Small machine shops and assembly firms lose hours to loading lathes, presses and test stations by hand. They need a small six-axis industrial arm that picks up a part, turns it over and sets it down beside a machine, two shifts a day. The buyer is a specialist automation maker that sells through dealers. A dealer's fitter must be able to install and service the arm without factory help.

The arm is bolted upright to stands that the dealers already stock. It works in coolant splash and dust, close to machine doors and other arms, so no motor cable may hang outside. Air and six tool signals must be available at the elbow or nearer the tool. After a power cut the arm must still know its position, even while a part that wears out is being replaced. If the control fails, mechanical stops must catch the base turn and the shoulder swing at full speed and load.

It is a middle-priced product. The maker machines metal and assembles at benches. It cuts no gears, and it can't afford large hardened tools for the housings.

| Target or limit | Value |
|---|---|
| Yearly volume | 400 |
| Payload, centred on the flange face | 7 kg |
| Reach, base axis to wrist centre | 912 mm |
| Speed, first three axes | at least 250°/s |
| Speed, tool rotation | at least 600°/s |
| Base turn | at least ±150° |
| Repeatability | ±0.05 mm |
| Mass | at most 55 kg |
| Foot | at most 200 x 200 mm; the rear may overhang |
| Width, arm pointing forward | at most 260 mm |
| Supply; total motor power | 220 V; 2,200 W |
| Sealing | IP54 |
| Tool interface | ISO 9409-1-31.5-4-M5 |
| Stand interface | four M10 on a 146 mm square; two 8 mm pins 156 mm apart on its centreline |

**Design reasoning**

**What 7 kg at full stretch asks**

I split the reach into a 95 mm shoulder offset, a 400 mm upper arm and a forearm of 416 mm set 30 mm above the elbow axis: 95 + 400 + √(416² + 30²) = 912 mm. The flange lies 80 mm beyond the wrist centre.

The worst steady case is the arm held out level. The payload puts 70 N x 0.90 m = 63 N m on J2. The moving links, estimated at 18 kg with their centre 0.4 m out, add about 71 N m, so J2 must hold about 134 N m. J3 must hold about 52 N m by the same sum. The wrist holds 70 N x 0.08 m, about 6 N m.

**Keeping the cables in and the shoulder narrow**

| Choice | Taken | Alternative | Why it loses |
|---|---|---|---|
| J1 drive | motor behind the axis, belt, hollow reducer | motor on the axis | it blocks the way of an 18.7 mm cable bundle |
| J2 drive | motor across the shoulder below the axis, belt | motor on the axis | its face at 64 plus 116 of length reaches 180 mm out; the cheek's cable clip needs 94 on the other side, so 274 mm in all |
| J6 drive | motor in the forearm's fork, belt, mitre gears | motor in the wrist | the motor is 90 mm long, and only 80 mm lie between J5 and the flange |
| J1 end stop | stop that slides into buffers | buffers in the shoulder's groove | 20 mm of crush is 20° at 58 mm radius; with the buffer's solid length the turn falls below ±150° |
| Large housings | sand castings | milled from solid | the shoulder alone would start as a block of about 35 kg |

Belts run on the far side and cables on the near side, so neither crosses the other in the shoulder or upper arm.

**Six drives from 2,200 W**

The maker cuts no gears, so I buy strain-wave reducers with crossed-roller output bearings. They also avoid the backlash that would spoil repeatability.

| Axis | Motor | Reducer | Top speed | Motor speed | Steady need | Rated / peak |
|---|---|---|---|---|---|---|
| J1 | 750 W | size 32, 80:1 | 300°/s | 4,000 rpm | none | 140 / 390 N m |
| J2 | 750 W | size 32, 100:1 | 280°/s | 4,667 rpm | 134 N m | 175 / 430 N m |
| J3 | 400 W | size 25, 80:1 | 360°/s | 4,800 rpm | 52 N m | 67 / 140 N m |
| J4 | 100 W | size 17, 50:1 | 450°/s | 5,000 rpm | 6 N m | 16 / 44 N m |
| J5 | 100 W | size 17, 100:1 | 360°/s | 6,000 rpm | 6 N m | 16 / 37 N m |
| J6 | 100 W | size 14, 50:1 | 700°/s | 5,833 rpm | none | 9 / 23 N m |

The motors peak at 6,000 rpm. A 750 W motor at 3,000 rpm gives 2.39 N m; through 100:1 at 75% that is 179 N m. A 400 W motor on J2 would give 95 N m and fail. J4's belt, 24 to 32 teeth, raises its motor's torque by a third.

J3's peak is held to 140 N m by J4's roller ring, which allows 124 N m of tilt. J6's mitre pair is shimmed to 0.06 mm of backlash. At its 10 mm pitch radius and through 50:1, that is 0.012 mm at a point 100 mm off the tool axis.

**Stopping a runaway**

At 300°/s the stretched arm carries about 180 J round J1. A steel stop slides in the ring-shaped room round the reducer, between two polyurethane buffers on a fixed anchor. Its horn runs in a groove under the shoulder, whose ends meet it at about 171° each way. The estimated 14 kN at 58 mm radius is 812 N m.

J2 has two 30 mm polyurethane bumpers. Each takes an estimated 126 J in 10 mm with 21 kN, or 30 MPa on its pad. The other axes have only software limits.

Neither sum counts a motor that still drives: J1's 390 N m over 20 mm of crush would add up to 134 J. The drives must be shown to trip first, or both stops sized for it.

**Pieces for 400 arms a year**

| Pieces | Material | Process | What it asks of the shape |
|---|---|---|---|
| Base | cast iron | sand cast, milled | it stands still, so its weight costs no motor torque |
| Shoulder and its cover, upper arm, elbow, neck, fork, wrist body, rear box | aluminium A356 | sand cast, milled or turned | 1.2° draft; machining mostly at joints, seats and screw access |
| Box lid, arm, elbow and fork covers | ABS | injection moulded | thin walls, screw wells; one fork cover fits both sides |
| Input shafts, bevel shaft | 42CrMo4 | turned, ground | ground seats for the bearings |
| Input covers, hollow journals, flanges | C45 | turned, drilled | plain steps and pilots |
| J1 stop; anchor; buffers | 42CrMo4; C45; TPU | milled | ring segments |
| Pulleys; cable sleeves | aluminium 6061 | turned; pulley teeth milled | bored for the shafts and cables |
| Motor plates | steel S235 | laser cut, tapped | slots with 1 mm of belt travel each way |
| Gaskets | NBR | cut from sheet | flat joints |

The shoulder's belt cover is cast, not moulded, because it carries two of the lifting bosses. The ABS covers are tightened on steel limiters, so the plastic bears no screw preload.

**Twelve lines through turning joints**

Ten motor cables, one air line and one signal cable rise through J1 inside an aluminium sleeve, which keeps them off the fast input shaft. The sleeve turns with the shoulder, and its end bushings leave 22 mm. Each later joint's own motor cables branch off before it; the rest pass the hollow journals of J2 and J3. Only four cables go on through J4, and none crosses J5. Air and signals end on top of the elbow.

I use torsion cables good for 360° a metre. J1 has 600 mm free for 170°, or 283° a metre. J4 has 500 mm for 180°, which is exactly the limit.

Two lithium cells keep the encoders' turn counts. Joined directly, a fresh cell would charge the spent one, so each feeds a common track through its own diode, and a fuse leads from there to each encoder. The diode takes about 0.3 of the 3.6 V. A fitter changes one at a time through a window in the rear plate while the other holds.

**Bench first, then link by link**

On J1 to J4, each input shaft is built into its cover with seal and pulley, and goes into its reducer as one unit. The arm grows upward from the base while the harness is threaded through it. Fork, wrist and neck are built on the bench and bolted on as one. Zero holes beside every joint let the dealer reset the axes.

Changing the J1 belt is poor service work: the arm comes off its stand and the harness must be freed from its connector plate. It needs plugs below J1 that pass through the belt's loop; the model has none yet.

**Against the brief**

| Target | Verdict |
|---|---|
| 7 kg | met for holding, on estimated link masses: J2 134 of 175 N m, J3 52 of 67; bearing life over two shifts to be tested |
| 912 mm | met, 912 mm |
| Speeds | met by gearing: 280°/s at the slowest of the first three, 700°/s at the tool |
| Base turn | met, ±170° |
| Repeatability | to be tested |
| Mass | not shown: 50 kg is an estimate, too near 55; the pieces' masses are to be summed and the arm weighed |
| Foot; width | met, 174 x 176 mm; 232 mm |
| 220 V; 2,200 W | met, 2 x 750 + 400 + 3 x 100 W |
| IP54 | to be tested; some covers are bedded in sealant without a gasket |
| Tool and stand interfaces | met: four M5 on a 31.5 mm circle; four 11 mm holes on a 146 mm square, two 8 mm pin holes 156 mm apart |
| Cables inside; air and signals | met, all motor cables run inside; air union and 8-pole socket on the elbow |
| Position kept after a power cut | to be tested with one cell out; not met in a belt change, which parts the joint from its encoder: it needs joint-side encoders, unless the buyer agrees to a reset at the zero holes |
| Mechanical stops | base turn to be worked out with the motor driving, then tested; shoulder swing not met, a full-speed J2 stop is expected to damage J1's reducer |
| Fitting and service by dealers | to be tested; the J1 belt is the hard job |
| 400 a year | planned for, with cast housings and bought drives; shop hours not counted |
| Middle price | not costed; quotes for the special drives and a count of shop hours come first |

Weak spots remain:

- J2's peak torque loads J1's slim roller ring beyond a usual running limit, so that peak must come down or the ring must grow before release, and its life needs a test.
- A full-speed J2 crash is worse: 21 kN at 0.165 m is 3.5 kN m, more than that ring bears at rest. It must be inspected afterwards and probably replaced. Before release, softer stops with a longer stroke must replace both bumpers and keep the load on the ring below what it bears at rest, about three times J2's peak or 1.29 kN m. At the rear's 0.165 m that allows 7.8 kN, so 126 J takes at least 16 mm; the arm would strike the hatch by then, so this stop must catch it sooner, and J2 gives up some backward swing. The model doesn't have these new stops yet: it still has the two 30 mm bumpers and the full backward swing.
- The J4 cables have no twist in reserve: they need a longer coil in the neck, or J4 a smaller range.
- The slim reducers and shortened motors are built to order, which ties dealers' spares to their suppliers; a stock of both has still to be agreed.
- The shoulder's thick near cheek may hold a small shrinkage void, so first castings should be sectioned.

design.py (build123d, millimetres) builds the pieces and their assembly, and ends with product, the parts list, where each made piece names the folder of its shop programs. Its other words: bodies: what moves as one, the first standing still; joins: how the copies of a body hold; joints: a tree, each at 0 in the pose drawn; couples: gears, screws, belts and cables; cables: drawn only; order: each copy with the way it comes from, and how far; show: about six seconds of the product at work; stands: false if it is held, hung or bolted down; mounted: what a wall, door or bench holds; yearly: how many are made in a year; spec: the ratings, loads, sizes and flows of such a product; drives: what moves each axis; tools: tool points with their payload. Part 1 of 5:

FILE: design.py
"""Six-axis industrial arm, 7 kg at 912 mm. The arm points along -y; the near side is -x and carries the cables, the far side the belts."""
import functools
import math
from collections import namedtuple

from build123d import *


# ======================================================================== axes
SHOULDER_HEIGHT, SHOULDER_OFFSET, UPPER_ARM, ELBOW_OFFSET, FOREARM, WRIST = 375, 95, 400, 30, 416, 80
Y2, Z2 = -SHOULDER_OFFSET, SHOULDER_HEIGHT
Z3 = Z2 + UPPER_ARM
Z4 = Z3 + ELBOW_OFFSET
Y5 = Y2 - FOREARM
Y6 = Y5 - WRIST
DRAFT = math.tan(math.radians(1.2))  # the castings part at x = 0
LEAD = 0.5  # lead-in chamfer of seats and spigots
CHAMFERS = {"lead": (LEAD, LEAD), "ramp": (0.7, 1.2), "corner": (1.4, 1.4)}  # across and along: a lead-in, one for an O-ring, and the corner seat of an O-ring
CORNER = 5.5  # inside radius of milled windows
MOULD_R, CREASE_BLEND = 1.5, 0.8  # inside radius of the moulded covers; an obtuse crease gets it from a blend that wide on each side
GATE = (4, 1.2)  # width and depth of the edge gate on a small cover's rim

# ======================================================================== base and rear box
BASE_R, BASE_FOOT_R, BASE_TOP, BASE_ROOM_R, BASE_REAR, BASE_RING = 82, 83.5, 192, 71.5, 70, 160
FOOT_HALF, FOOT_HIGH, FOOT_CORNER, FOOT_PITCH, FOOT_HOLE = 87, 20, 9, 146, 11
FOOT_SEAT, FOOT_SEAT_D, FOOT_SEAT_PITCH = 17.5, 70, 179  # a disc cutter faces the corners for M10 bolts with ISO 7089 washers
FOOT_RELIEF_WIDE, FOOT_RELIEF_HIGH = 80, 2.5  # two crossing channels leave a pad under each corner
FOOT_DOWELS, FOOT_DOWEL_D, FOOT_DOWEL_DEPTH = [(-78, 0), (78, 0)], 8, 12
BASE_PLUG_WAY, BASE_PLUG_Z, BASE_PLUG_LONG, BASE_PLUG_THREAD = 160, 168, 8, (8, 10, 12)  # a plugged thread in the base's flank
FACET_TURN, FACET_LOW, FACET_TOP = 18, 70.5, 155  # the flats that make room for the rear bolts
SHELF, SHELF_THICK, PAD_Z, WINDOW_HALF, WINDOW_LOW, PAD_FRONT = 128, 12, 68, 49.5, 14, 21
FLANGE_ROOM = 130  # milled; it guides the J1 stop and its buffers
BOTTOM_PLATE_D, BOTTOM_OPENING, BOTTOM_RECESS = 143, 122, 5.5
BOX_HALF, BOX_REAR, BOX_LOW, BOX_WALL, BOX_JOINT, LID_TOP = 56, 175, 9, 4.5, (150, 178), 190
BOX_LUG_X, BOX_LUG_Z, BOX_LUG = 46.5, (84, 134), 8
BOX_BOSS_AT, BOX_BOSS, LID_STUD_AT, LID_STUD = (84, 27), (12, 4), (44, 130), (9, 2)  # each: place, then diameter and height
SIDE_PLATE_AT, SIDE_PLATE, SIDE_WINDOW = (122, 116), (70, 42, 5), (46, 24)
CONNECTOR_AT, CONNECTOR_HOLES, CONNECTOR_WINDOW, CONNECTOR_FLANGE = (-23, 86), (32, 83), (34, 64), 6  # size 10B bulkhead housing
ENCODER_SOCKET_AT, ENCODER_FLANGE, ENCODER_HOLES, ENCODER_WINDOW, ENCODER_SHELL = (23, 33), (33.3, 2.5), 27, 26, (30, 20)  # MIL-DTL-38999 III, shell 17
BOARD_AT, BOARD, BOARD_HOLES, STANDOFF, STANDOFF_D = (23, 104), (40, 104, 1.6), (32, 95), 18, 4.2
# The cells face away from the J1 motor, and are changed one at a time through a window in the connector plate, with everything plugged
CELL_WINDOW_AT, CELL_WINDOW, CELL_COVER, CELL_COVER_HOLES = (BOARD_AT[0], 115), (36, 62), (42, 80), (18, 72)
CELL_X, CELL_Y, CELL_PEG_D, CELL_PEGS = 9, 15, 2.64, [(6, -2.75), (-6, -49.23)]  # AA holders: the plus pin, and the pegs from there
BOARD_CORNER, BATTERY_PLUGS = 2, [(x, y) for y in (33.5, 40.5) for x in (-9, 0, 9)]
CELL, CELL_FLOOR, CELL_MIDDLE = (14.5, 50.5), 1.5, sum(y for _, y in CELL_PEGS) / 2  # diameter and length; the holder's floor; from the plus pin to the middle
BATTERY_PARTS = {"Battery diode": [(-9, 22), (9, 22)], "Battery fuse": [(x, 27.5) for x in (-15, -9, -3, 3, 9, 15)], "Battery plug": BATTERY_PLUGS}
AIR_INLET, EARTH_AT, PORT_PITCH = (-6, 24), (-20, 148), 1
LOCK_WASHER, LUG_SHEET, LUG_LONG, LUG_BARREL, BOX_BAR = 0.6, 0.8, 15, 4.2, (7, 167)
PLATE, HATCH_PLATE, GASKET = 4, 2, 0.8  # a gasket of 1 mm is squeezed to this
# The lid lies on a gasket along the box's sides and bar. Its front wall follows the base, and presses foam tape on it
LID_WALL, LID_WALL_DRAFT, LID_BAR_WALL, LID_LEG_X, LID_SCREW_X, LID_SCREW_Y, LID_SEAT_D = 2.5, 0.01, BOX_REAR - 5, 44, 49, {"lid front": 88, "lid rear": 156}, 7
LID_R, LID_SHUT_OFF = 1.2, math.tan(math.radians(3.5))  # its inside radius, and the lean of its open front, where the mould's halves shut on each other
TAPE_WIDE, TAPE_THICK, TAPE_GAP, TAPE_TOP = 8, 4, 2.6, 186
# Rubber-lined clips: bore, rim, width, the arm to the screw, and the screw's size. Each is closed a little under its bundle, which is 18.7 across ahead of J1,
# 16.5 ahead of J2 and 14.2 ahead of J3; the fourth holds the J2 motor's two cables
Clip = namedtuple("Clip", "bore rim wide arm screw")
CLIPS = {"Harness clip": Clip(18, 3, 12, 17, 5), "Cheek clip": Clip(16, 3, 12, 16, 4), "Prong clip": Clip(13.5, 3, 12, 15, 4), "Motor clip": Clip(10.5, 2, 9, 12, 4)}
CLIP_AT, CLIP_EARS = (88, 29), 1.6  # the harness clip's y and z
# That clip stands on a bracket of the connector plate, and comes out with it on the slack of the J1 loop: the bracket's outer face and its foot's edge across,
# its height and its foot's, its sheet
BRACKET_X, BRACKET_Z, BRACKET_SHEET, BRACKET_SCREWS = (-43, -19), (20, 52, 38), 3, [(-24, 24.5), (-24, 33.5)]
CHEEK_CLIP_WAY, MOTOR_CLIP_WAY, MOTOR_CLIP_R = -50, 225, 36.5
CABLE_RAMP, CABLE_RAMP_WIDE = [(42, 193.5), (50, 193.5), (62, 200), (42, 200)], 18  # out of the hub's well, for the J2 motor's cables: radius and height

# ======================================================================== shoulder
SHOULDER_LOW, SHOULDER_WALL, HUB_FLOOR, HUB_LOW, HUB_D, HUB_PILOT_D = 193, 8, 190, 182, 136, 100
DRUM_R, CHEEK_IN, CHEEK_EDGE, CHEEK_OUT, CHEEK_FACE_R, CAP_D, CAP_DEPTH = 72, 57, 83, 116, 51, 88, 8
PRY_D, PRY_R, PRY_DEEP, PRY_WAY = 6, 45.5, 4, -56  # a notch that lets a blade under each cap's rim
SLOT_FLOOR, SLOT_LIP, SLOT_CREST_Y, SLOT_R = 292, (-83, 256), -60, 22
FAR_JOINT, FAR_JOINT_LOW, NEAR_WALL, COVER_CAST_WALL = 64, 200, 67, 3.8
J2_BELT_ROOM, J2_RUN_ROOM = (46, 25), (44, 23.5)  # kept free round the motor's pulley, and along the belt's runs: width and height
HATCH_OPENING, HATCH, HATCH_Y = (80, 76), (104, 104), -4
LIFT_BOSS_D, LIFT_BOSS_Y, LIFT_BOSS_Z, LIFT_BOSS_X, LIFT_THREAD, ZERO_PAD = 17, 36, 239, 92, (8, 8, 10), (22, 222, 88)
ZERO_FLUTE_D, ZERO_FLUTE_HIGH = 4, 18  # the upright groove in that pad
# z, front y; x and y of the front corner, the crease, the flank and the rear corner; rear y
SHOULDER_ROWS = [
    (SHOULDER_LOW, -82, 47, -67, 75, -33, 81, 13, 56, 60, 82),
    (215, -83, 50, -68, 78, -33, 83, 12, 57, 60, 82),
    (250, -86, 61, -75, 88, -39, 90, 11, 62, 58, 79),
    (280, -98, 70, -92, 98, -57, 97, 4, 68, 50, 70),
    (310, -128, 74, -121, 107, -82, 105, -6, 75, 37, 54),
    (340, -150, 73, -142, 110, -104, 110, -18, 81, 20, 34),
    (375, -156, 73, -150, 110, -116, 111, -33, 84, -3, 7),
    (405, -148, 71, -144, 109, -116, 110, -54, 83, -29, -22),
    (432, -126, 64, -124, 94, -112, 94, -80, 72, -66, -63)]

# ======================================================================== upper arm
DRUM_HALF, ARM_WALL, PRONG_IN, PRONG_OUT, PRONG_R = 55.5, 7, 45.5, 82, 47
GATE_FLAT = Z2 - DRUM_R - 0.6  # where the casting's gate is milled off the drum
LEDGE, KNEE, KNEE_R, NEAR_PRONG_FLOOR = 570, 614, 45, 55
# z, front y, rear y; half widths of the front face and over the flanks; the y between which a flank runs
ARM_ROWS = [(Z2, -163, -28, 38, 54, -138, -42), (425, -148, -26, 39, 54, -125, -42), (480, -131, -25, 41, 54, -107, -44), (540, -125, -25, 42, 54, -98, -46),
            (LEDGE, -124, -27, 45, 57, -97, -47), (640, -126, -32, 45, 57, -97, -47), (710, -133, -40, 45, 57, -97, -47), (Z3, Y2 - PRONG_R, Y2 + PRONG_R, 45, 57, -97, -47)]
# y, the z of the saddle between the prongs, and the height of its round flanks
SADDLE_ROWS = [(-150, 566, 56), (-126, 608, 52), (-112, 659, 32), (-98, 679, 25), (-70, 684, 24), (-40, 686, 24), (-10, 692, 24)]
# z; x of the joint, of the ledge and of the raised strip; the y between which the ledge runs
ARM_COVER_ROWS = [(LEDGE - 20, 28, 38, 38.4, -93, -45), (LEDGE, 45, 57, 57.4, -97, -47), (590, 62, 77, 77.6, -101, -50), (607, 75, 90, 93, -107, -52), (630, 82, 99, 105, -111, -52),
                  (660, 82, 100, 107, -113, -52), (710, 82, 100, 107, -121, -53), (Z3, 82, 100, 107, Y2 - 36.5, Y2 + 36.5)]
COVER_WALL, COVER_BOSS_X, COVER_BOSS_R, COVER_MARKS = 3, 110, 32, [(-97, 706), (-79, 706)]
COVER_SETBACK = 0.6  # the rim is blunt, and stands that far inside the arm's edge
COVER_LAND = [(LEDGE - 1, -121.5, -29), (588, -123, -29), (603, -122, -32), (621, -124, -32.5), (630, -126, -31)]  # z, front y and rear y of the skirt's rim, which is cut back further
COVER_SEAM_Z, COVER_SEAM_WIDE, COVER_SEAM_DEEP = 602, 1.2, 0.6
COVER_GROOVE, COVER_GROOVE_WIDE = [(86, 43.7), (100.5, 35.2)], 3  # over the cover's top: x and radius of its floor's ends
ANCHOR, ANCHOR_AT, ANCHOR_PITCH, ANCHOR_CORNER, ANCHOR_SINK = (32, 12, 5), [(-72, 498), (-72, 536)], 22, 4, 2  # pads for the user's own hose clips
ANCHOR_SEAT, ANCHOR_POCKET = 53.6, (33, 13)  # the cast flank is spot-faced under each anchor
PRONG_CLIP_AT, PRONG_CLIP_SEAT = (-110, 700), 59  # the bundle's y and z, and the pad's x
ARM_RIBS, ARM_RIB = [(458, -140, -111), (536, -57, -20)], 8  # behind the two places that meet the J2 bumpers: z, and the y between which each runs

# ======================================================================== elbow
ELBOW_HALF, ELBOW_R, ELBOW_WALL, BARREL_R, NOSE_R, Y4 = 44, 43, 5, 42.5, 44, -169
BULGE_R, BULGE_Z, BULGE_Y, BULGE_WALL, ELBOW_REAR, ELBOW_BULKHEAD = 36, 750, -153, 4, -52, -117
NOSE_WINDOW = (44, 19)  # where the J4 reducer's seat meets the motor's room
ELBOW_BOSSES = [(54, 24), (72, 29), (70, -32)]  # inside, round the J3 seats: diameter and x
# y, inset, and how far the top is lowered besides: the cover stays within 89 of J3, and so passes the saddle
ELBOW_COVER_ROWS = [(ELBOW_REAR - 2, -0.3, 0), (-44, 1.5, 0), (-35, 5, 3), (-25, 10.5, 9), (-15, 17, 19)]
ELBOW_NOTCH_WAYS, ELBOW_GATE_Z = (270, 0, 180, 45, 135), BULGE_Z - BULGE_R - 0.1  # each of its screws lies in a notch that opens that way; its gate is underneath
SERVICE_PAD, SERVICE_Y, SERVICE_TOP, SERVICE_WALL, SERVICE_PORTS = (30, 40), -100, Z4 + 45, 7.5, (-109, -91)
# The guard between the J4 belt and the wrist's cables, on the J4 motor plate: its wall's face and its foot's edge across; its ends and its finger's tip upward;
# the finger's two edges and the tie's hole, out from the plate
GUARD_ACROSS, GUARD_UP, GUARD_FINGER, GUARD_HOLE, GUARD_HOLE_D, GUARD_SHEET = (16.5, 28.5), (-7, 16, 31.5), (5, 14), (21, 9.5), 4, 1.5
TIE_WIDE, TIE_THICK, TIE_REACH = 2.5, 1, 10.3
ARM_TIE_BORE, ARM_TIE_AT = 16.5, (-24, -88, 505)  # it laces the J3 motor's cables to the bundle, before they branch off

# ======================================================================== forearm and wrist
NECK_END, NECK_FLANGE, NECK_BORE, NECK_MOUTH, NECK_PILOT = -342, 17, 58, 36, 66
NECK_PILOT_DEEP, NECK_RIM_GAP = 2.5, 0.2  # the spigot bears on the floor of the fork's recess, round the screws, and the rim stands free
NECK_ROWS = [(Y4 - 0.5, 44), (-190, 43.5), (-230, 39), (-275, 35), (-310, 37.5), (NECK_END + NECK_RIM_GAP, 42)]  # y and radius
NECK_ROOM, SCALLOP_R, SCALLOP_FLOOR, SCALLOP_LONG = 53, 23, 30, 87
NECK_SEAM_D, NECK_SEAM_AT, NECK_SEAM_WIDE = 86.4, 8, 1  # the fine ring round its flange
NECK_SCREW_R, NECK_SCREW_PITCH, NECK_SCREW_LEAN = 37.6, 11.4, 4  # screws and hollows lean outward, so that a straight driver passes the fork
GROMMET_D, GROMMET_LONG, GROMMET_LEAD = 38.5, 8, 1.5
GROMMET_HOLES = {"J5 power": (12.5, -3.5), "J5 encoder": (6.5, -3.5), "J6 power": (-12.5, 3.5), "J6 encoder": (-6.5, 3.5)}  # in the neck's mouth
FORK_HALF, FORK_IN, FORK_R, FORK_CROWN, FORK_REAR_Y = 43, 30.5, 37.5, 2, -383
FORK_BARREL_ROWS = [(NECK_END, 42), (-365, 45), (-400, 46), (-440, 43), (-480, 35)]  # y and radius
SCOOP_Y, SCOOP_FLARE, SCOOP_LONG = -455, 19, 28
FORK_WINDOW, FORK_SEAT, FORK_NOTCH = (87, 42), 39.5, (17, 64)  # the notches let the motors' plugs in
FORK_ROOM_ROWS = [(NECK_END, 38), (-368, 42), (SCOOP_Y, 42)]  # y and radius: the rear corners of the motors' room draw in with the barrel
FORK_COVER_X, FORK_COVER_WALL, FORK_COVER_MARKS = 56, 2.5, [(-385, Z4 - 7), (-385, Z4 + 7)]
FORK_COVER_LAND = 1.3  # the rim stands square that high, and takes the gate
WRIST_R, WRIST_HALF, WRIST_NOSE_Y = 36, 29, -551
TOOL_D, TOOL_SPIGOT, TOOL_RECESS, TOOL_PCD, TOOL_PIN = 45, (40, 3), (20, 6), 31.5, 5  # ISO 9409-1-31.5-4-M5
ZERO_D, ZERO_DEEP, ZERO_INSET = 3, 2.5, 6  # a hole on each side of every joint; the two lie in one plane with its axis at its zero


# ======================================================================== modelling helpers
def at_x(x, y=0, z=0, way=1):
    """A plane across x that faces that way. Its second axis is the product's z."""
    return Plane((x, y, z), x_dir=(0, way, 0), z_dir=(way, 0, 0))


def at_y(y, x=0, z=0, way=-1):
    """A plane across y that faces that way. Its second axis is the product's z."""
    return Plane((x, y, z), x_dir=(-way, 0, 0), z_dir=(0, way, 0))


def at_z(z, x=0, y=0, way=1):
    """A level plane that faces that way. Its second axis is the product's y."""
    return Plane((x, y, z), x_dir=(way, 0, 0), z_dir=(0, 0, way))


def flipped(plane):
    return Plane(plane.origin, x_dir=-plane.x_dir, z_dir=-plane.z_dir)


def polar(r, angle):
    return r * math.cos(math.radians(angle)), r * math.sin(math.radians(angle))


def circle_of(d, count, start=0):
    return [polar(d / 2, start + 360 * k / count) for k in range(count)]


def corners_of(w, h, x=0, y=0):
    return [(x + a * w / 2, y + b * h / 2) for a, b in ((1, 1), (-1, 1), (-1, -1), (1, -1))]


def row_at(rows, s):
    """The row at s, on curves that pass through the given rows and never overshoot them."""
    steps = [b[0] - a[0] for a, b in zip(rows, rows[1:])]
    rates = [[(v - u) / h for u, v in zip(a, b)] for a, b, h in zip(rows, rows[1:], steps)]
    slopes = [rates[0], *([2 * p * q / (p + q) if p * q > 0 else 0 for p, q in zip(a, b)] for a, b in zip(rates, rates[1:])), rates[-1]]
    k = min(sum((s - r[0]) * steps[0] > 0 for r in rows[1:]), len(steps) - 1)
    t, h = (s - rows[k][0]) / steps[k], steps[k]
    return [(1 + 2 * t) * (1 - t) ** 2 * a + t * (1 - t) ** 2 * h * p + t * t * (3 - 2 * t) * b + t * t * (t - 1) * h * q
            for a, b, p, q in zip(rows[k], rows[k + 1], slopes[k], slopes[k + 1])]


def even(rows, count, first=None, last=None):
    """Rows at even steps: a loft through uneven sections bulges."""
    first, last = rows[0][0] if first is None else first, rows[-1][0] if last is None else last
    return [row_at(rows, first + (last - first) * k / (count - 1)) for k in range(count)]


def curve(points):
    return Edge.make_spline([Vector(*p) for p in points], parameters=list(range(len(points))))


def blended(corners, which):
    """A closed outline; the corners of those numbers are blended."""
    points, edges = [Vector(*p) for p in corners], []
    ends = [[b + (p - b).normalized() * CREASE_BLEND * (k in which) for p in (points[k - 1], points[(k + 1) % len(points)])] for k, b in enumerate(points)]
    for k, (before, after) in enumerate(ends):
        edges += [Edge.make_bezier(before, points[k], after)] if k in which else []
        edges.append(Edge.make_line(after, ends[(k + 1) % len(points)][0]))
    return Wire(edges)


def top_rounded(solid, axis, radius=MOULD_R):
    """The solid with the edges of its last face along that axis rounded."""
    with BuildPart() as part:
        add(solid)
        fillet(part.faces().sort_by(axis)[-1].edges(), radius)
    return part.part


def lofted(sections, ruled=False):
    with BuildPart() as part:
        loft([Face(s) for s in sections], ruled=ruled)
    return part.part


def turned(profile, plane=Plane.XY):
    """A solid of revolution about the plane's normal, from (radius, height) corners."""
    with BuildPart() as part:
        with BuildSketch(Plane(plane.origin, x_dir=plane.x_dir, z_dir=-plane.y_dir)):
            Polygon(*profile, align=None)
        revolve(axis=Axis(plane.origin, plane.z_dir))
    return part.part


def prism(plane, corners, z0, z1, radius=0):
    """An outline on the plane, extruded from z0 to z1 along its normal."""
    with BuildPart() as part:
        with BuildSketch(plane.offset(z0)):
            outline = Polygon(*corners, align=None)
            if radius:
                fillet(outline.vertices(), radius)
        extrude(amount=z1 - z0, dir=plane.z_dir)
    return part.part


def ridge(plane):
    """All that lies over a cast face which slopes both ways from the parting."""
    return prism(Plane(plane.origin, x_dir=plane.x_dir, z_dir=-plane.y_dir), [(0, 0), (100, -100 * DRAFT), (100, 20), (-100, 20), (-100, -100 * DRAFT)], -100, 100)


def box(x0, x1, y0, y1, z0, z1):
    return Solid.make_box(abs(x1 - x0), abs(y1 - y0), abs(z1 - z0), Plane((min(x0, x1), min(y0, y1), min(z0, z1))))


def rod(plane, d, z0, z1, taper=0):
    """A round bar along the plane's normal; d is its size at z1, and it grows toward z0 by the taper."""
    if taper:
        return turned([(0, z0), (d / 2 + taper * abs(z1 - z0), z0), (d / 2, z1), (0, z1)], plane)
    return Solid.make_cylinder(d / 2, abs(z1 - z0), plane.offset(min(z0, z1)))


def spot(plane, point):
    """The plane moved to one of its points."""
    return Plane(plane.from_local_coords(point), x_dir=plane.x_dir, z_dir=plane.z_dir)


def cut(*tools):
    """Takes solids, or lists of them, from the part in hand."""
    add([t for group in tools for t in (group if isinstance(group, list) else [group])], mode=Mode.SUBTRACT)


def stepped(outside, inside=()):
    """The (radius, height) corners of a turned piece, from (diameter, from, to) steps; its outer edges are chamfered."""
    def side(steps):
        return [(d / 2, z) for d, z0, z1 in steps for z in (z0, z1)]
    corners = side(outside) + (side(inside)[::-1] or [(0, outside[-1][2]), (0, outside[0][1])])
    profile = []
    for a, b, c in zip(corners[-1:] + corners[:-1], corners, corners[1:] + corners[:1]):
        u, v = Vector(*a) - Vector(*b), Vector(*c) - Vector(*b)
        size = min(LEAD if min(u.length, v.length) >= 1.5 else 0.3, 0.3 * min(u.length, v.length))
        if b[0] > 0 and v.cross(u).Z > 0 and size >= 0.3 and u.get_angle(v) < 91:
            profile += [(round(b[0] + w.X * size, 3), round(b[1] + w.Y * size, 3)) for w in (u.normalized(), v.normalized())]
        else:
            profile.append(b)
    return profile


# A stepped bore: its mouth's plane, facing out, and (diameter, depth, kind) steps. A "fit" is finished to H7, or N7 for a bearing; a name of CHAMFERS adds that chamfer.
Bore = namedtuple("Bore", "plane steps")


def bored(bore):
    profile, top = [(0, 0)], 0
    for d, depth, *kind in bore.steps:
        across, along = next((CHAMFERS[word] for word in kind if word in CHAMFERS), (0, 0))
        profile += [(d / 2 + across, -top), (d / 2, -top - along)] if across else [(d / 2, -top)]
        profile.append((d / 2, -depth))
        top = depth
    return turned(profile + [(0, -top)], bore.plane)


# ======================================================================== drives
# Strain-wave reducers, cup type with a crossed-roller output bearing. z runs from the output face to the input side.
# The gear sets have the standard sizes (the cup is a tenth of an inch a size); their maker builds them into these slim housings to order
# J3 has the full-length high-torque size 25 set, 33 long, for 5600 rpm: 82 N m rated, 113 on average and 178 at the peak, against 52 from weight and payload.
# J5 has the short-cup size 17 set, 12.5 long: 16, 27 and 37 N m, against 6.
# The J4 roller ring, 60 across, is that of a size 17 hollow unit: 124 N m of tilt allowed, which limits J3's peak to 140. The J1 ring bears three times J2's peak at rest.
Reducer = namedtuple("Reducer", "size ratio out body flange flange_z length recess recess_deep ring bore shaft grams frame")
REDUCERS = {
    1: Reducer(32, 80, 88, 104, 128, 40, 52, 82, 4, 18, 30, 35, 3200, at_z(180, way=-1)),
    2: Reducer(32, 100, 88, 104, 128, 40, 52, 82, 4, 18, 28, 19, 3200, at_x(5, Y2, Z2)),
    3: Reducer(25, 80, 48, 72, 85, 37.5, 48, 65, 4, 11, 22, 14, 800, at_x(31, Y2, Z3)),
    4: Reducer(17, 50, 60, 79, 79, 5.5, 31, 44, 3, 11, 17, 20, 800, at_y(-158, 0, Z4, 1)),
    5: Reducer(17, 100, 36, 49, 61, 21.5, 25.5, 44, 2, 9, 14, 8, 320, at_x(17, Y5, Z4)),
    6: Reducer(14, 50, 38, 44, 58, 17, 26, 36, 2, 10, 0, 8, 430, at_y(-577, 0, Z4, 1))}  # its output is solid, and shuts the grease in
R1, R2, R3, R4, R5, R6 = REDUCERS.values()
OUTPUT_PROUD, PILOT_DEEP, J6_SPIGOT, J6_SHAFT_END, J6_COLLAR = 2.5, 2, (40, 13), 59, 12
J3_NOSE, J3_FLATS, J3_HEAD_SINK = (62, 9.5), 75, 3.5  # the housing's slim end, in the elbow; across the flats that leave room for the arm cover's screws

# AC servo motors with brake and encoder. z = 0 is the mounting face, and the shaft points along z.
# Frames, pilots, bolt circles and shaft diameters are the standard ones. The 100 W motor is 90 long, as the short stock ones are.
# All shafts, and the bodies of the larger motors, are shorter than a stock motor's, and are built to order
Motor = namedtuple("Motor", "watts frame stator brake encoder encoder_d flange pilot pcd screw shaft shaft_long key grams")
MOTOR_80 = Motor(750, 80, 62, 28, 26, 48, 8, 70, 90, 6, 19, 23, 6, 2900)
MOTOR_60 = Motor(400, 60, 60, 26, 24, 42, 6, 50, 70, 5, 14, 25, 5, 1600)
MOTOR_40 = Motor(100, 40, 38, 27, 25, 35, 4, 30, 46, 4, 8, 12.5, 0, 550)
# Each motor has two keyed plugs, whose cables may be led out at any side: length, width, height, and the nose's length and width.
# Power: three phases, earth and the brake's pair, in two rows at 4.2 pitch. Encoder: 5 V, data, battery and shield, in two rows at 2.
Plug = namedtuple("Plug", "long wide high nose")
PLUGS, PLUG_NOSE = {"power": Plug(22, 15, 11, (15, 10.5)), "encoder": Plug(15, 10, 9, (11, 6.5))}, 4

# HTD pulleys: pitch, teeth, the belt's width, bore, the key's width and its height over the shaft, the length of the set screw, which ends under the belt's teeth,
# and whether it has a collar. z = 0 is the flanged face.
Pulley = namedtuple("Pulley", "pitch teeth belt bore key proud screw_long collar")
PULLEYS = {"Pulley 5M 32 motor": Pulley(5, 32, 12, 19, 6, 2.5, 6, False), "Pulley 5M 32 hollow": Pulley(5, 32, 12, 35, 5, 1.2, 4, True),
           "Pulley 5M 24 motor": Pulley(5, 24, 12, 19, 6, 2.5, 4, False), "Pulley 5M 24": Pulley(5, 24, 12, 14, 5, 2, 6, False), "Pulley 5M 24 narrow": Pulley(5, 24, 9, 14, 5, 2, 6, False),
           "Pulley 3M 32 hollow": Pulley(3, 32, 6, 20, 2, 1.1, 2.5, True), "Pulley 3M 24": Pulley(3, 24, 6, 8, 0, 0, 6, True), "Pulley 3M 44": Pulley(3, 44, 6, 8, 0, 0, 10, True)}
# The groove has a round floor of that diameter, flanks that open by the flare, and rounded tips.
Htd = namedtuple("Htd", "margin flange back pitch_line groove deep flare tip screw")
HTD = {5: Htd(3.5, 1.5, 1.7, 0.57, 3.2, 2.2, 8, 0.45, 4), 3: Htd(2.4, 1, 1.2, 0.38, 1.9, 1.3, 15, 0.3, 3)}
FLAT = 0.5  # depth of the flat under a set screw
COLLAR = (2.5, 0.5)  # over the bore, and high: it bears on the inner ring behind it


def pulley_wide(p):
    return p.belt + HTD[p.pitch].margin


def below_axis(y, z, distance, angle):
    back, down = polar(distance, angle)
    return y + back, z - down


# The belt drives: motor, its mounting face, the plate's thickness, the two pulleys, and the inner face of the driven one.
Belt = namedtuple("Belt", "motor face plate driver driven seat")
J2_BELT_WAY = -56
J2_MOTOR_AT, J3_MOTOR_AT = below_axis(Y2, Z2, 155, -J2_BELT_WAY), below_axis(Y2, Z3, 135, 80)
J1_MOTOR_Y, J4_MOTOR_Z, J5_MOTOR_Y, J6_MOTOR_Y = 112.5, Z4 - 58.4, Y5 + 127.5, Y5 + 85.5
J4_PAD_Z = J4_MOTOR_Z + 2  # the middle of that plate's four screws
BELTS = {
    1: Belt(MOTOR_80, at_z(PAD_Z, 0, J1_MOTOR_Y, -1), 6, "Pulley 5M 32 motor", "Pulley 5M 32 hollow", at_z(61.5, way=-1)),
    2: Belt(MOTOR_80, at_x(57, *J2_MOTOR_AT), 6, "Pulley 5M 24 motor", "Pulley 5M 24", at_x(65, Y2, Z2)),
    3: Belt(MOTOR_60, at_x(71, *J3_MOTOR_AT), 6, "Pulley 5M 24 narrow", "Pulley 5M 24 narrow", at_x(82.5, Y2, Z3)),
    4: Belt(MOTOR_40, at_y(-57, 0, J4_MOTOR_Z, 1), 4, "Pulley 3M 24", "Pulley 3M 32 hollow", at_y(-52.5, 0, Z4, 1)),
    5: Belt(MOTOR_40, at_x(FORK_SEAT, J5_MOTOR_Y, Z4), 4, "Pulley 3M 44", "Pulley 3M 44", at_x(44, Y5, Z4)),  # so large that the belt passes round the J6 motor's encoder
    6: Belt(MOTOR_40, at_x(-FORK_SEAT, J6_MOTOR_Y, Z4, -1), 4, "Pulley 3M 24", "Pulley 3M 24", at_x(-44, Y5, Z4, -1))}
PLUG_SIDE = {1: 0, 2: 0, 3: 90, 4: 90, 5: 90, 6: 270}  # how far each motor is turned on its plate, for its sockets
SLOT_TRAVEL = 1  # each way, to tension the belt
# Motor plates, on the motor's face: outline, screw size, slots and the slots' direction
MotorPlate = namedtuple("MotorPlate", "outline screw slots way")
PLATE_40 = MotorPlate([(19.5, 25), (16.5, 28), (-16.5, 28), (-19.5, 25), (-19.5, -25), (-16.5, -28), (16.5, -28), (19.5, -25)], 3, corners_of(25, 49), 0)
MOTOR_PLATES = {
    1: MotorPlate([(40, 40), (-40, 40), (-40, -44), (-44, -50), (-44, -91), (-29, -91), (-21, -78), (21, -78), (29, -91), (44, -91), (44, -50), (40, -44)], 5, corners_of(73, 14, 0, -75.5), 90),
    2: MotorPlate([(52, 30), (42, 40), (-48, 40), (-54, 34), (-54, 2), (-37, -39), (38, -39), (52, -8)], 4, [(47, 22), (47, 2), (-48, 29), (-48, 9)], 124),
    3: MotorPlate([(30, 43), (-36, 43), (-43, 30), (-43, -20), (-30, -31), (30, -31)], 4, [(24, 37), (-32, 35), (-37, 10), (-37, -14)], 100),
    4: MotorPlate([(28.5, 20.5), (-28.5, 20.5), (-28.5, -5), (-25, -12), (-18, -20), (18, -20), (25, -12), (28.5, -5)], 3, corners_of(50, 10, 0, J4_PAD_Z - J4_MOTOR_Z), 90),
    5: PLATE_40, 6: PLATE_40}

# Ball bearings: bore, outside, width. All have the C3 clearance, 8 to 23 microns on the smallest and 15 to 33 on the 6807, of which the fits take 10.
BEARINGS = {"688": (8, 16, 5), "6900": (10, 22, 6), "6902": (15, 28, 7), "6804": (20, 32, 7), "6905": (25, 42, 9), "6807": (35, 47, 7), "6809": (45, 58, 7), "6911": (55, 80, 13)}
# Interference on the diameter: of a press fit, an outer ring in a casting's N7 bore and in a steel K6 bore, an inner ring on its ground k5 seat
PRESS, RING_PRESS, STEEL_PRESS, SEAT = 0.03, 0.016, 0.004, 0.008
SLIP, RING_SLIP = 0.02, 0.012  # what comes off a spigot, or off a shaft under a hub; the play of a ring that floats, in a G6 bore or on a g5 seat

# Input covers and shafts, in their reducer's frame: (diameter, from, to) steps outside and inside. Each cover's spigot is plain, and stands 3.2 or more in its reducer.
INPUT_COVERS = {
    1: stepped([(R1.recess - SLIP, 48.3, 52), (102, 52, 58), (58, 58, 118)], [(47 - STEEL_PRESS, 48.3, 61), (43, 61, 111), (47 - STEEL_PRESS, 111, 118)]),
    2: stepped([(R2.recess - SLIP, 47.8, 56.5), (102, 56.5, 59.5)], [(32 + RING_SLIP, 47.8, 55.3), (28, 55.3, 59.5)]),
    3: stepped([(34, 39, 44.8), (R3.recess - SLIP, 44.8, 48), (R3.flange, 48, 50.5)], [(28 + RING_SLIP, 39, 47), (23, 47, 50.5)]),
    4: stepped([(R4.recess - SLIP, 27.3, 31), (59, 31, 35), (38, 35, 105)], [(32 - STEEL_PRESS, 27.3, 40), (28, 40, 98), (32 - STEEL_PRESS, 98, 105)])}
INPUT_SHAFTS = {
    1: stepped([(32, 13, 32), (35 + PRESS, 32, 48), (37, 48, 54), (35 + SEAT, 54, 61), (34.4, 63, 109), (35 + SEAT, 111, 118), (35 - SLIP, 118, 139)], [(29, 13, 139)]),
    2: stepped([(15 + SEAT, 0.5, 7), (18, 7, 28), (19 - SLIP, 28, 46), (23, 46, 47.3), (20 + SEAT, 47.3, 60), (14 - SLIP, 60, 75.5)]),
    3: stepped([(10 + SEAT, 0.5, 6), (13, 6, 21), (14 - SLIP, 21, 37.5), (18, 37.5, 39), (15 + SEAT, 39, 51.5), (14 - SLIP, 51.5, 64)]),
    4: stepped([(19, 6, 17), (20 + PRESS, 17, 27), (24, 27, 33), (20 + SEAT, 33, 40), (19.6, 42, 96), (20 + SEAT, 98, 105), (20 - SLIP, 105, 117)], [(16.6, 6, 117)])}
WAVE_GENERATOR = {1: (32, 48), 2: (32, 47), 3: (34, 44), 4: (17, 27), 5: (15, 21.3), 6: (18, 30)}  # from, to
WAVE_HUBS = {2: (30, 32, 46, 25), 3: (24, 24.5, 37.5, 36)}  # of the keyed ones: diameter, from, to, and the dish behind the hub
# DIN 471 circlips take the wave generator's pull into the cup (250, 270, 190 and 80 N): on J2 and J3 ahead of its hub, on J1 and J4 behind the pulley.
Circlip = namedtuple("Circlip", "shaft floor thick rim face way")  # face: where it bears; way: the side of this that it lies on
CIRCLIPS = {1: Circlip(35, 33, 1.5, 3.9, 134, 1), 2: Circlip(19, 18, 1.2, 2.5, WAVE_HUBS[2][1], -1), 3: Circlip(14, 13.4, 1, 2.1, WAVE_HUBS[3][1], -1), 4: Circlip(20, 19, 1.2, 2.6, 113.9, 1)}
CIRCLIP_PLAY = 0.1
J5_BEARING_WIDE, J5_BEARINGS_AT, J5_SHAFT_END = 4, (2, 21.5), 35.4  # the J5 unit's own two input bearings, which take the belt's pull
# DIN 6885 keys, and how deep they lie in the shaft; the hollow shafts' thin walls take low ones, which bear 45 (J1) and 33 MPa (J4) at the peak.
Key = namedtuple("Key", "wide high long deep")
KEYS = {"Key": Key(5, 5, 12, 3), "Low key": Key(5, 3, 12, 1.8), "Small key": Key(2, 2, 6, 0.9)}
KEYS_AT = {1: [("Low key", 35, 126)], 2: [("Key", 19, 39), ("Key", 14, 68)], 3: [("Key", 14, 31), ("Key", 14, 57.8)], 4: [("Small key", 20, 109.7)]}  # shaft diameter and the key's middle
INPUT_BEARINGS = {1: [("6807", 54), ("6807", 111)], 2: [("6902", 0), ("6804", 47.3)], 3: [("6900", 0), ("6902", 39)], 4: [("6804", 33), ("6804", 98)]}
# On J2 and J3 the bearing in the output ring locates the shaft. The one in the cover floats, and a wave spring behind it takes up the 0.3 that the stack may stray.
WAVE_SPRINGS, SPRING_STRIP, SPRING_GAP, SPRING_FREE, SPRING_PRESS = {2: (31.6, 25), 3: (27.6, 21)}, 0.5, 1, {2: 1.75, 3: 1.5}, 0.2  # outside and inside; it is drawn that far into its seats
# The wave generator's thrust turns round when the axis brakes, so a screw in the shaft's end and a DIN 7349 washer clamp that locating bearing's inner ring.
# The screw goes in through the near side's bore, and draws the shaft into the ring: M6 to 5 and M4 to 1.2 N m.
EndWasher = namedtuple("EndWasher", "bore d thick screw screw_long")
END_WASHERS = {2: EndWasher(6.4, 17, 3, 6, 14), 3: EndWasher(4.3, 12, 1.6, 4, 12)}
CENTRE_TAPER, CENTRE_DEEP = math.tan(math.radians(30)), 2  # the thread's mouth is the centre that the shaft is turned and ground on
SHAFT_SEALS = {1: (37, 47, 4, 49), 2: (20, 28, 4, 55.5), 3: (15, 23, 3, 47.3), 4: (24, 32, 4, 28)}  # shaft, bore, width, place; their tracks are hardened and ground
# An O-ring in a groove of each reducer's face seals its cover, squeezed by a quarter. On J2 the cheek lies between them, and has a second one in its corner seat.
FACE_RINGS, FACE_CORD, FACE_GROOVE = {1: 85, 2: 85, 3: 68, 4: 46}, 1, (1.35, 0.75)  # the rings' bores; the groove is that wide and that deep
INNER_SEALS = {1: (32, 42, 4, 14), 4: (19, 27, 4, 7)}  # in the output ring, on the hollow shaft's inner end: they keep the grease from the sleeve
JOINT_SEALS = {1: (HUB_D, 148, 7, -11), 2: (128, 136, 7, 43), 3: (72, 78, 3, 10), 4: (68, 82, 4, -2.2)}  # thin sections, which a seal maker turns to order
SEAL_PRESS, LIP_PRESS = 0.2, 0.4  # on the diameter
# The sleeves keep the harness off the fast hollow shafts. Each is pressed into its output ring; 450 N (J1) or 100 N (J4) at the tip would close the gap round it.
SLEEVES = {1: stepped([(44, -2, 0), (R1.bore + PRESS, 0, 11), (28, 11, 140)], [(25, -2, 140)]), 4: stepped([(24, -2, 0), (R4.bore + PRESS, 0, 5), (15.6, 5, 118)], [(13, -2, 118)])}
# The J3 sleeve is pressed into the elbow and turns with it inside the journal, which the harness never touches. A slit grommet in its mouth grips the harness.
J3_SLEEVE_FRAME, J3_SLEEVE_PRESS, J3_GROMMET = at_x(-29, Y2, Z3, -1), 0.08, (31, 10, 13.5)  # the grommet's seat, length and bore
J3_SLEEVE = stepped([(43 + J3_SLEEVE_PRESS, 0, 6.5), (35, 6.5, 29)], [(29, 0, 29 - J3_GROMMET[1]), (J3_GROMMET[0], 29 - J3_GROMMET[1], 29)])
# Nylon bushings with rounded mouths line both ends of the J1 sleeve, and the J2 journal: seat, bore, length, the flange's diameter and height
BUSHINGS = {"J1 bushing": (25, 22, 10, 28, 1.5), "J2 bushing": (44, 39, 30, 48, 1.5)}

# Hollow journals of the near side; z = 0 is the flange's seat, and z points at the joint.
# Those of J2 and J3 are ground to g5 and slide into their inner rings, so no force passes the balls, and the reducer alone locates the link along its axis.
JOURNALS = {2: stepped([(82, -5, 0), (60 - SLIP, 0, 12), (55 - RING_SLIP, 12, 25)], [(44, -5, 25)]), 3: stepped([(68, -4, 0), (48 - SLIP, 0, 11), (45 - RING_SLIP, 11, 18)], [(37, -4, 18)])}
JOURNAL_FRAMES = {2: at_x(-NEAR_WALL, Y2, Z2), 3: at_x(-NEAR_PRONG_FLOOR, Y2, Z3), 5: at_x(-24, Y5, Z4, -1)}
JOURNAL_BEARINGS = {2: ("6911", 12), 3: ("6809", 11), 5: ("6905", 9)}
# The J5 journal turns with the wrist and carries the bevel shaft of J6; its z points away from the wrist.
JOURNALS[5] = stepped([(27 - SLIP, -3, 0), (41, 0, 5), (28.5, 5, 9), (25 + SEAT, 9, 19.5)], [(16 - STEEL_PRESS, -3, 2), (13.5, 2, 14.5), (16 - STEEL_PRESS, 14.5, 19.5)])
BEVEL_BEARINGS, BEVEL_SHAFT = (-3, 14.5), stepped([(8 - SLIP / 2, -15, -3), (8 + SEAT / 2, -3, 19.5), (8 - SLIP / 2, 19.5, 28.4)])
BEVEL_MODULE, BEVEL_TEETH, BEVEL_FACE, BEVEL_MOUNT, BEVEL_HUB, BEVEL_SCREW, BEVEL_SCREW_LONG = 1, 20, 4, 20, 16, 16.5, 4
# Each mitre gear's thrust goes through a pack of shims, into the bearing's inner ring or the collar of the J6 shaft. The packs are chosen to 0.05, for 0.06 of backlash.
SHIM_D, SHIM = 10, 1
J4_FLANGE = stepped([(NECK_BORE - SLIP, -14.5, -11.5), (81, -11.5, -3), (68, -3, PILOT_DEEP)], [(20, -14.5, -2), (24, -2, 0), (R4.out, 0, PILOT_DEEP)])
# A shoulder cap is held and sealed by its greased O-ring, which is squeezed by 15%
CAP_BORE, CAP_GROOVE, CAP_GROOVE_DEEP = CAP_D - 4, -6.5, 1.27
CAP = stepped([(CAP_BORE - 0.1, -CAP_DEPTH, -2.5), (CAP_D - 0.8, -2.5, 0)])

# The J1 stop slides round the reducer, between two buffers that bear on a dowelled anchor. Its horn runs in a groove under the shoulder, whose solid ends meet it
# at 171 degrees each way. The stretched arm at full speed brings 180 J, which a buffer and the stop's friction take in 20 mm, with 14 kN on the horn.
# Each buffer is pushed onto a pin in the anchor's end, and the rim of the shoulder's hub keeps the stop down
Segment = namedtuple("Segment", "inner outer half_angle high")
J1_STOP, J1_ANCHOR, BUFFER_SQUEEZE = Segment(52.3, 64.7, 50, 41.5), Segment(52.3, 64.7, 40, 36), 0.2
J1_BUFFER = Segment(55.8, 64.8, (180 - J1_STOP.half_angle - J1_ANCHOR.half_angle) / 2 + BUFFER_SQUEEZE, 41)
HORN_R, HORN_D, HORN_HIGH, HORN_GROOVE_WIDE, HORN_GROOVE_END, J1_HEAD_SINK = 58, 11, 8, 11.6, 170.5, 5.5
BUFFER_PIN, BUFFER_PIN_R, BUFFER_PIN_IN, BUFFER_HOLE = (4, 16), 60, 5, (3.8, 12)
# J2 has two polyurethane bumpers, each on a solid pad of the shoulder. The arm's rear meets one two degrees past the range, and its front the other at 139 degrees.
# Stretched, with 7 kg and at full speed, the arm brings 114 J and its weight 12 more. A bumper takes that in 10 of its 30 mm, with 21 kN: 30 MPa on its pad,
# and more on J1's roller ring than it bears at rest. Softer stops with a longer stroke must still replace both.
J2_RANGE, BUMPER_D, BUMPER_HIGH, BUMPER_STUD, BUMPER_THREAD, BUMPER_ROOM = (-85, 125), 30, 30, 10, (8, 12, 14), 36
SCOOP = Plane((0, *SLOT_LIP), x_dir=(-1, 0, 0), z_dir=(0, SLOT_CREST_Y - SLOT_LIP[0], SLOT_FLOOR - SLOT_LIP[1]))
BUMPER_SEATS = {"rear": at_z(281, 0, 70), "front": Plane(SCOOP.from_local_coords((-30, 0, 20)), x_dir=(1, 0, 0), z_dir=SCOOP.y_dir)}
REAR_PAD, REAR_PAD_WIDE = [(47, SLOT_FLOOR), (47, 268), (74, 250), (86, 274), (86, 281), (64, 281)], 38  # its side view
FRONT_PAD = (-50, -11, -19, -1, 2, 38)  # on the scoop: across, through its wall, and up its slope

# ======================================================================== screws
PITCH = {3: 0.5, 4: 0.7, 5: 0.8, 6: 1, 8: 1.25}
CLEARANCE = {3: 3.4, 4: 4.5, 5: 5.5, 6: 6.6}
HEAD = {3: 5.5, 4: 7, 5: 8.5, 6: 10}
# Screws go in with medium thread locker, but none is used on the ABS covers, which it would crack. Their screws are tightened on steel limiters in the wells,
# M3 to 0.5 and M4 to 1.2 N m (110 MPa on the casting), so that the plastic bears no preload.
LIMITERS, LIMITER_PRESS = {3: (4.5, 3.2), 4: (6, 4.3)}, 0.07  # outside and bore; each is rolled with an open seam, springs into its moulded hole, and is shut in by its screw's head
# A set of screws: size, length, the plane that the heads bear on, their places on it, the thickness that they clamp,
# the wall that their thread runs through (0: blind), and the standard.
Screws = namedtuple("Screws", "size length plane points grip through kind", defaults=(0, "ISO4762"))


def output_screws(axis, size, length, grip, points):
    return Screws(size, length, flipped(REDUCERS[axis].frame).offset(grip), points, grip)


def end_screw(axis):
    w, end = END_WASHERS[axis], min(z for _, z in INPUT_SHAFTS[axis])
    return Screws(w.screw, w.screw_long, flipped(REDUCERS[axis].frame).offset(w.thick), [(0, 0)], w.thick + end)


def motor_screws(axis):
    b = BELTS[axis]
    return Screws(b.motor.screw, b.motor.flange + b.plate, flipped(b.face).offset(b.motor.flange), circle_of(b.motor.pcd, 4, 45), b.motor.flange, b.plate)


def plate_screws(axis, length, through=0, kind="ISO4762"):
    b, p = BELTS[axis], MOTOR_PLATES[axis]
    return Screws(p.screw, length, b.face.offset(b.plate), p.slots, b.plate, through, kind)


def arm_edge(z, inset):
    """The two places at that height which lie inset from the upper arm's front and rear."""
    _, front, rear, *_ = row_at(ARM_ROWS, z)
    return [(front + inset, z), (rear - inset, z)]


def sided(points, side):
    """(y, z) places as a plane that faces that side has them."""
    return [(side * y, z) for y, z in points]


def box_joint(y):
    return BOX_JOINT[0] + (BOX_JOINT[1] - BOX_JOINT[0]) * (y - BASE_REAR) / (BOX_REAR - BASE_REAR)


def clip_frame(name, middle, along, up):
    """The seat of the screw of a clip that holds a bundle there; the bundle runs along, and the screw's head faces up."""
    c, out = CLIPS[name], Vector(along).cross(Vector(up))
    return Plane(Vector(middle) - out * c.arm - Vector(up) * clip_rise(name), x_dir=out, z_dir=up)


def clip_rise(name):
    """From that seat to the bundle's middle."""
    return CLIPS[name].bore / 2 + CLIPS[name].rim - CLIP_EARS

SIDES = {"near": -1, "far": 1}
ARM_COVER_SCREWS = arm_edge(768, 4.5) + arm_edge(694, 5) + arm_edge(630, 5)
SKIRT_SCREWS, SKIRT_SEAT, SKIRT_SEAT_D = [(-112, 581), (-72, 581), (-39, 581)], 52, 12
FORK_COVER_SCREWS = [(y, Z4 + side * 33) for y in (-424, -485) for side in (1, -1)] + [(Y5 - 33.5, Z4)]
PLATE_REAR = BOX_REAR + GASKET + PLATE
J1_STOP_FRAME, J1_RING = flipped(R1.frame.offset(R1.flange_z)), circle_of(116, 12, 60)
J2_JOURNAL_PCD, J2_JOURNAL_FACE = 71, flipped(JOURNAL_FRAMES[2]).offset(5)
CHEEK_CLIP_R = math.sqrt((J2_JOURNAL_PCD / 2) ** 2 - CLIPS["Cheek clip"].arm ** 2)
J2_JOURNAL_RING = circle_of(J2_JOURNAL_PCD, 6, 180 - CHEEK_CLIP_WAY + math.degrees(math.atan2(CLIPS["Cheek clip"].arm, CHEEK_CLIP_R)))
MOTOR_CLIP_FRAME = Plane(Rot(0, 0, MOTOR_CLIP_WAY - 90) * Pos(-CLIPS["Motor clip"].arm, MOTOR_CLIP_R, HUB_FLOOR + CLIP_EARS))
HARNESS_CLIP = (BRACKET_X[0] + BRACKET_SHEET + CLIP_EARS + clip_rise("Harness clip"), *CLIP_AT)
PRONG_CLIP = (-PRONG_CLIP_SEAT - CLIP_EARS - clip_rise("Prong clip"), *PRONG_CLIP_AT)
CLIP_FRAMES = {"Harness clip": clip_frame("Harness clip", HARNESS_CLIP, (0, 1, 0), (1, 0, 0)), "Prong clip": clip_frame("Prong clip", PRONG_CLIP, (0, 0, 1), (-1, 0, 0))}
LID_JOINT = Plane((0, BASE_REAR, BOX_JOINT[0]), x_dir=(1, 0, 0), z_dir=(0, BOX_JOINT[0] - BOX_JOINT[1], BOX_REAR - BASE_REAR))
GUARD_FRAME = BELTS[4].face.offset(BELTS[4].plate)
# The seat of each pair of the neck's screws; its first axis points away from J4.
NECK_SEATS = {f"neck {k + 1}": Plane(at_y(Y4 - 0.5 - NECK_FLANGE, 0, Z4).location * Rot(0, 0, 90 * k) * Pos(NECK_SCREW_R, 0, 0) * Rot(0, NECK_SCREW_LEAN, 0)) for k in range(4)}
SCREWS = {
    "J1 reducer": Screws(5, 16, J1_STOP_FRAME.offset(-J1_HEAD_SINK), J1_RING[3:], 12 - J1_HEAD_SINK, SHELF_THICK),
    "J1 anchor": Screws(5, 60, J1_STOP_FRAME.offset(J1_ANCHOR.high), J1_RING[:3], J1_ANCHOR.high + 12, SHELF_THICK),
    "J1 cover": Screws(4, 12, R1.frame.offset(58), circle_of(94, 4, 45), 6),
    "J1 output": output_screws(1, 6, 20, 10, circle_of(60, 12, 15)),
    "J1 plate": plate_screws(1, 16, 14),
    "harness clip": Screws(5, 6, CLIP_FRAMES["Harness clip"], [(0, 0)], CLIP_EARS, BRACKET_SHEET),
    "bracket": Screws(4, 8, at_y(PLATE_REAR, way=1), sided(BRACKET_SCREWS, -1), PLATE, BRACKET_SHEET, "ISO7380"),
    "prong clip": Screws(4, 8, CLIP_FRAMES["Prong clip"], [(0, 0)], CLIP_EARS),
    "motor clip": Screws(4, 6, MOTOR_CLIP_FRAME, [(0, 0)], CLIP_EARS),
    "cheek clip": Screws(4, 14, J2_JOURNAL_FACE.offset(CLIP_EARS), J2_JOURNAL_RING[:1], 5 + CLIP_EARS, NEAR_WALL - CHEEK_IN),
    "J2 reducer": Screws(5, 16, at_x(FAR_JOINT, Y2, Z2), circle_of(116, 12, J2_BELT_WAY), FAR_JOINT - CHEEK_IN, 12),
    "J2 cover": Screws(4, 14, R2.frame.offset(59.5), [polar(47, J2_BELT_WAY + a) for a in (60, 120, 240, 300)], 7.5),
    "J2 output": output_screws(2, 6, 20, 10, circle_of(60, 12, 15)),
    "J2 plate": plate_screws(2, 12, 8, "ISO7380"),
    "J2 journal": Screws(4, 12, J2_JOURNAL_FACE, J2_JOURNAL_RING[1:], 5, NEAR_WALL - CHEEK_IN),
    "J3 reducer": Screws(3, 16, R3.frame.offset(R3.length - J3_HEAD_SINK), [polar(39.5, s * a) for s in (1, -1) for a in range(30, 151, 24)], R3.length - J3_HEAD_SINK - R3.flange_z),
    "J3 cover": Screws(3, 8, R3.frame.offset(50.5), [polar(39, s * a) for s in (1, -1) for a in (42, 138)], 2.5, 0, "ISO7380"),
    "J3 output": output_screws(3, 4, 14, 7, circle_of(34, 10, 54)),
    "J3 plate": plate_screws(3, 12, 0, "ISO7380"),
    "J3 journal": Screws(4, 10, flipped(JOURNAL_FRAMES[3]).offset(4), circle_of(58, 6), 4, NEAR_PRONG_FLOOR - PRONG_IN),
    "J4 reducer": Screws(3, 35, flipped(R4.frame.offset(R4.flange_z)), circle_of(72.5, 6), R4.length - R4.flange_z, 10),
    "J4 cover": Screws(3, 8, R4.frame.offset(35), circle_of(53.5, 4, 45), 4),
    "J4 output": output_screws(4, 4, 20, 14.5, circle_of(44, 8, 22.5)),
    "J4 plate": Screws(3, 10, GUARD_FRAME, MOTOR_PLATES[4].slots[1:3], BELTS[4].plate, 10),
    "guard": Screws(3, 12, GUARD_FRAME.offset(GUARD_SHEET), MOTOR_PLATES[4].slots[::3], BELTS[4].plate + GUARD_SHEET, 10),
    **{name: Screws(4, 25, seat, circle_of(NECK_SCREW_PITCH, 2, 90), NECK_FLANGE / math.cos(math.radians(NECK_SCREW_LEAN)), 8.6) for name, seat in NECK_SEATS.items()},
    "fork": Screws(4, 18, at_y(NECK_END + 8, 0, Z4, 1), circle_of(45, 6), 8, 10),
    "J5 reducer": Screws(3, 10, R5.frame.offset(R5.length), circle_of(55, 8, 22.5), R5.length - R5.flange_z, R5.frame.origin.X + R5.flange_z - FORK_IN, "ISO7380"),
    "J5 output": output_screws(5, 3, 10, 5, circle_of(21, 10, -36))._replace(kind="ISO7380"),
    "J5 plate": plate_screws(5, 10, 0, "ISO7380"),
    "J5 journal": Screws(3, 10, JOURNAL_FRAMES[5].offset(5), circle_of(35, 4, 45), 5),
    "J6 reducer": Screws(3, 12, flipped(R6.frame.offset(R6.flange_z + 2)), circle_of(51, 12, 15), 7),
    "J6 output": output_screws(6, 3, 12, 9, [polar(TOOL_PCD / 2, a + b) for a in (0, 180, 270) for b in (-13, 13)]),
    "J6 plate": plate_screws(6, 10, 0, "ISO7380"),
    **{f"J{k} motor": motor_screws(k) for k in BELTS},
    "bottom plate": Screws(4, 10, at_z(BOTTOM_RECESS - GASKET - HATCH_PLATE, way=-1), circle_of(133, 6, 30), GASKET + HATCH_PLATE, 0, "ISO7380"),
    "rear box": Screws(5, 16, at_y(BASE_REAR + BOX_LUG, way=1), [(s * BOX_LUG_X, z) for s in (1, -1) for z in BOX_LUG_Z], BOX_LUG),
    "connector plate": Screws(4, 10, at_y(PLATE_REAR, way=1), [(s * 50, z) for s in (1, -1) for z in (17, 50, 122, 158)], PLATE + GASKET, 0, "ISO7380"),
    "connector": Screws(4, 10, at_y(PLATE_REAR + CONNECTOR_FLANGE, *CONNECTOR_AT, 1), corners_of(*CONNECTOR_HOLES), CONNECTOR_FLANGE, PLATE),
    "encoder socket": Screws(3, 6, at_y(PLATE_REAR + ENCODER_FLANGE[1], *ENCODER_SOCKET_AT, 1), corners_of(ENCODER_HOLES, ENCODER_HOLES), ENCODER_FLANGE[1], PLATE),
    "earth": Screws(5, 14, at_y(PLATE_REAR + 2, *EARTH_AT, 1), [(0, 0)], 2, PLATE),
    "board": Screws(3, 6, at_y(PLATE_REAR - STANDOFF - BOARD[2], *BOARD_AT), corners_of(*BOARD_HOLES), BOARD[2]),
    "battery cover": Screws(3, 6, at_y(PLATE_REAR + GASKET + HATCH_PLATE, *CELL_WINDOW_AT, 1), corners_of(*CELL_COVER_HOLES), GASKET + HATCH_PLATE, PLATE),
    "side plate": Screws(3, 10, at_x(-BOX_HALF - GASKET - SIDE_PLATE[2], *SIDE_PLATE_AT, -1), corners_of(59, 32), SIDE_PLATE[2] + GASKET, BOX_WALL, "ISO7380"),
    **{name: Screws(4, 12, at_z(round(box_joint(y - LID_SEAT_D / 2) - 0.2, 1) + 6), [(LID_SCREW_X, y), (-LID_SCREW_X, y)], 6, 0, "ISO7380") for name, y in LID_SCREW_Y.items()},
    "hatch": Screws(4, 8, at_z(SLOT_FLOOR + GASKET + HATCH_PLATE, 0, HATCH_Y), [(46, 44), (-46, 44), (-46, -46), (46, -46), (0, 46), (0, -46)], GASKET + HATCH_PLATE, 0, "ISO7380"),
    "shoulder cover": Screws(4, 12, at_x(FAR_JOINT + 6), [(-82, 439), (-20, 370), (28, 311), (-103, 310), (-70, 262), (47, 226)], 6, 8),
    **{f"{name} cover": Screws(4, 10, at_x(side * (PRONG_OUT + 3), way=side), sided(ARM_COVER_SCREWS, side), 3, 0, "ISO7380") for name, side in SIDES.items()},
    **{f"{name} skirt": Screws(4, 8, at_x(side * (SKIRT_SEAT + 3), way=side), sided(SKIRT_SCREWS, side), 3, 0, "ISO7380") for name, side in SIDES.items()},
    **{f"{name} fork cover": Screws(3, 8, at_x(side * (FORK_HALF + 2.5), way=side), sided(FORK_COVER_SCREWS, side), 2.5, 0, "ISO7380") for name, side in SIDES.items()},
    "anchors": Screws(3, 8, at_x(-ANCHOR_SEAT - ANCHOR[2] + ANCHOR_SINK, way=-1), sided([(y + s * ANCHOR_PITCH / 2, z) for y, z in ANCHOR_AT for s in (1, -1)], -1), ANCHOR[2] - ANCHOR_SINK, 8, "ISO7380"),
    "elbow cover": Screws(3, 8, at_y(ELBOW_REAR + 2.5, way=1), [(0, 718.5), (35, 778), (-35, 778), (27, 832), (-27, 832)], 2.5),
    **{f"J{k} shaft end": end_screw(k) for k in END_WASHERS},
}
# A set of ISO 8734 dowels: diameter, length, the plane of their outer ends, and their places on it.
Dowels = namedtuple("Dowels", "d length plane points")
DOWEL_FIT, DOWEL_UNDER, DOWEL_P7 = 0.01, 0.02, 0.01  # m6 is that much over; the hole that keeps a dowel is that much under, in the fork and in a reducer
# A pilot centres each pair, so the dowels only clock it: they stand in radial slots of the mating casting, which are that much wider and longer than their size.
DOWEL_SLOT = (0.02, 0.6)
# The J1 anchor bears on its first dowel. Its other hole, and the two in the base, are drilled that much over: there the dowels bear only if the screws slip, past 990 N m.
DOWEL_ROOM = 0.4
DOWEL_BOND = 0.03  # no anvil reaches behind the sealed J5 unit's ring: its holes are that much over, and its dowels are set in retaining compound
DOWELS = {"J1 anchor": Dowels(6, 30, J1_STOP_FRAME.offset(9), [polar(58, a) for a in (75, 105)]), "fork": Dowels(4, 16, SCREWS["fork"].plane, [polar(22.5, 270)])}
# Where a reducer drives a casting, two dowels stand in its bolt ring. They alone bear 790 N m on J1 and J2, 235 on J3 and 69 on J5, at 165 MPa in the casting.
for name, d in {"J1 output": 8, "J2 output": 8, "J3 output": 6, "J5 output": 4}.items():
    s = SCREWS[name]
    DOWELS[name] = Dowels(d, 2 * s.grip, s.plane, s.points[1::len(s.points) // 2])
    SCREWS[name] = s._replace(points=[p for p in s.points if p not in DOWELS[name].points])


def dowel_places(name, sunk=0):
    return [spot(DOWELS[name].plane, p).offset(-sunk) for p in DOWELS[name].points]
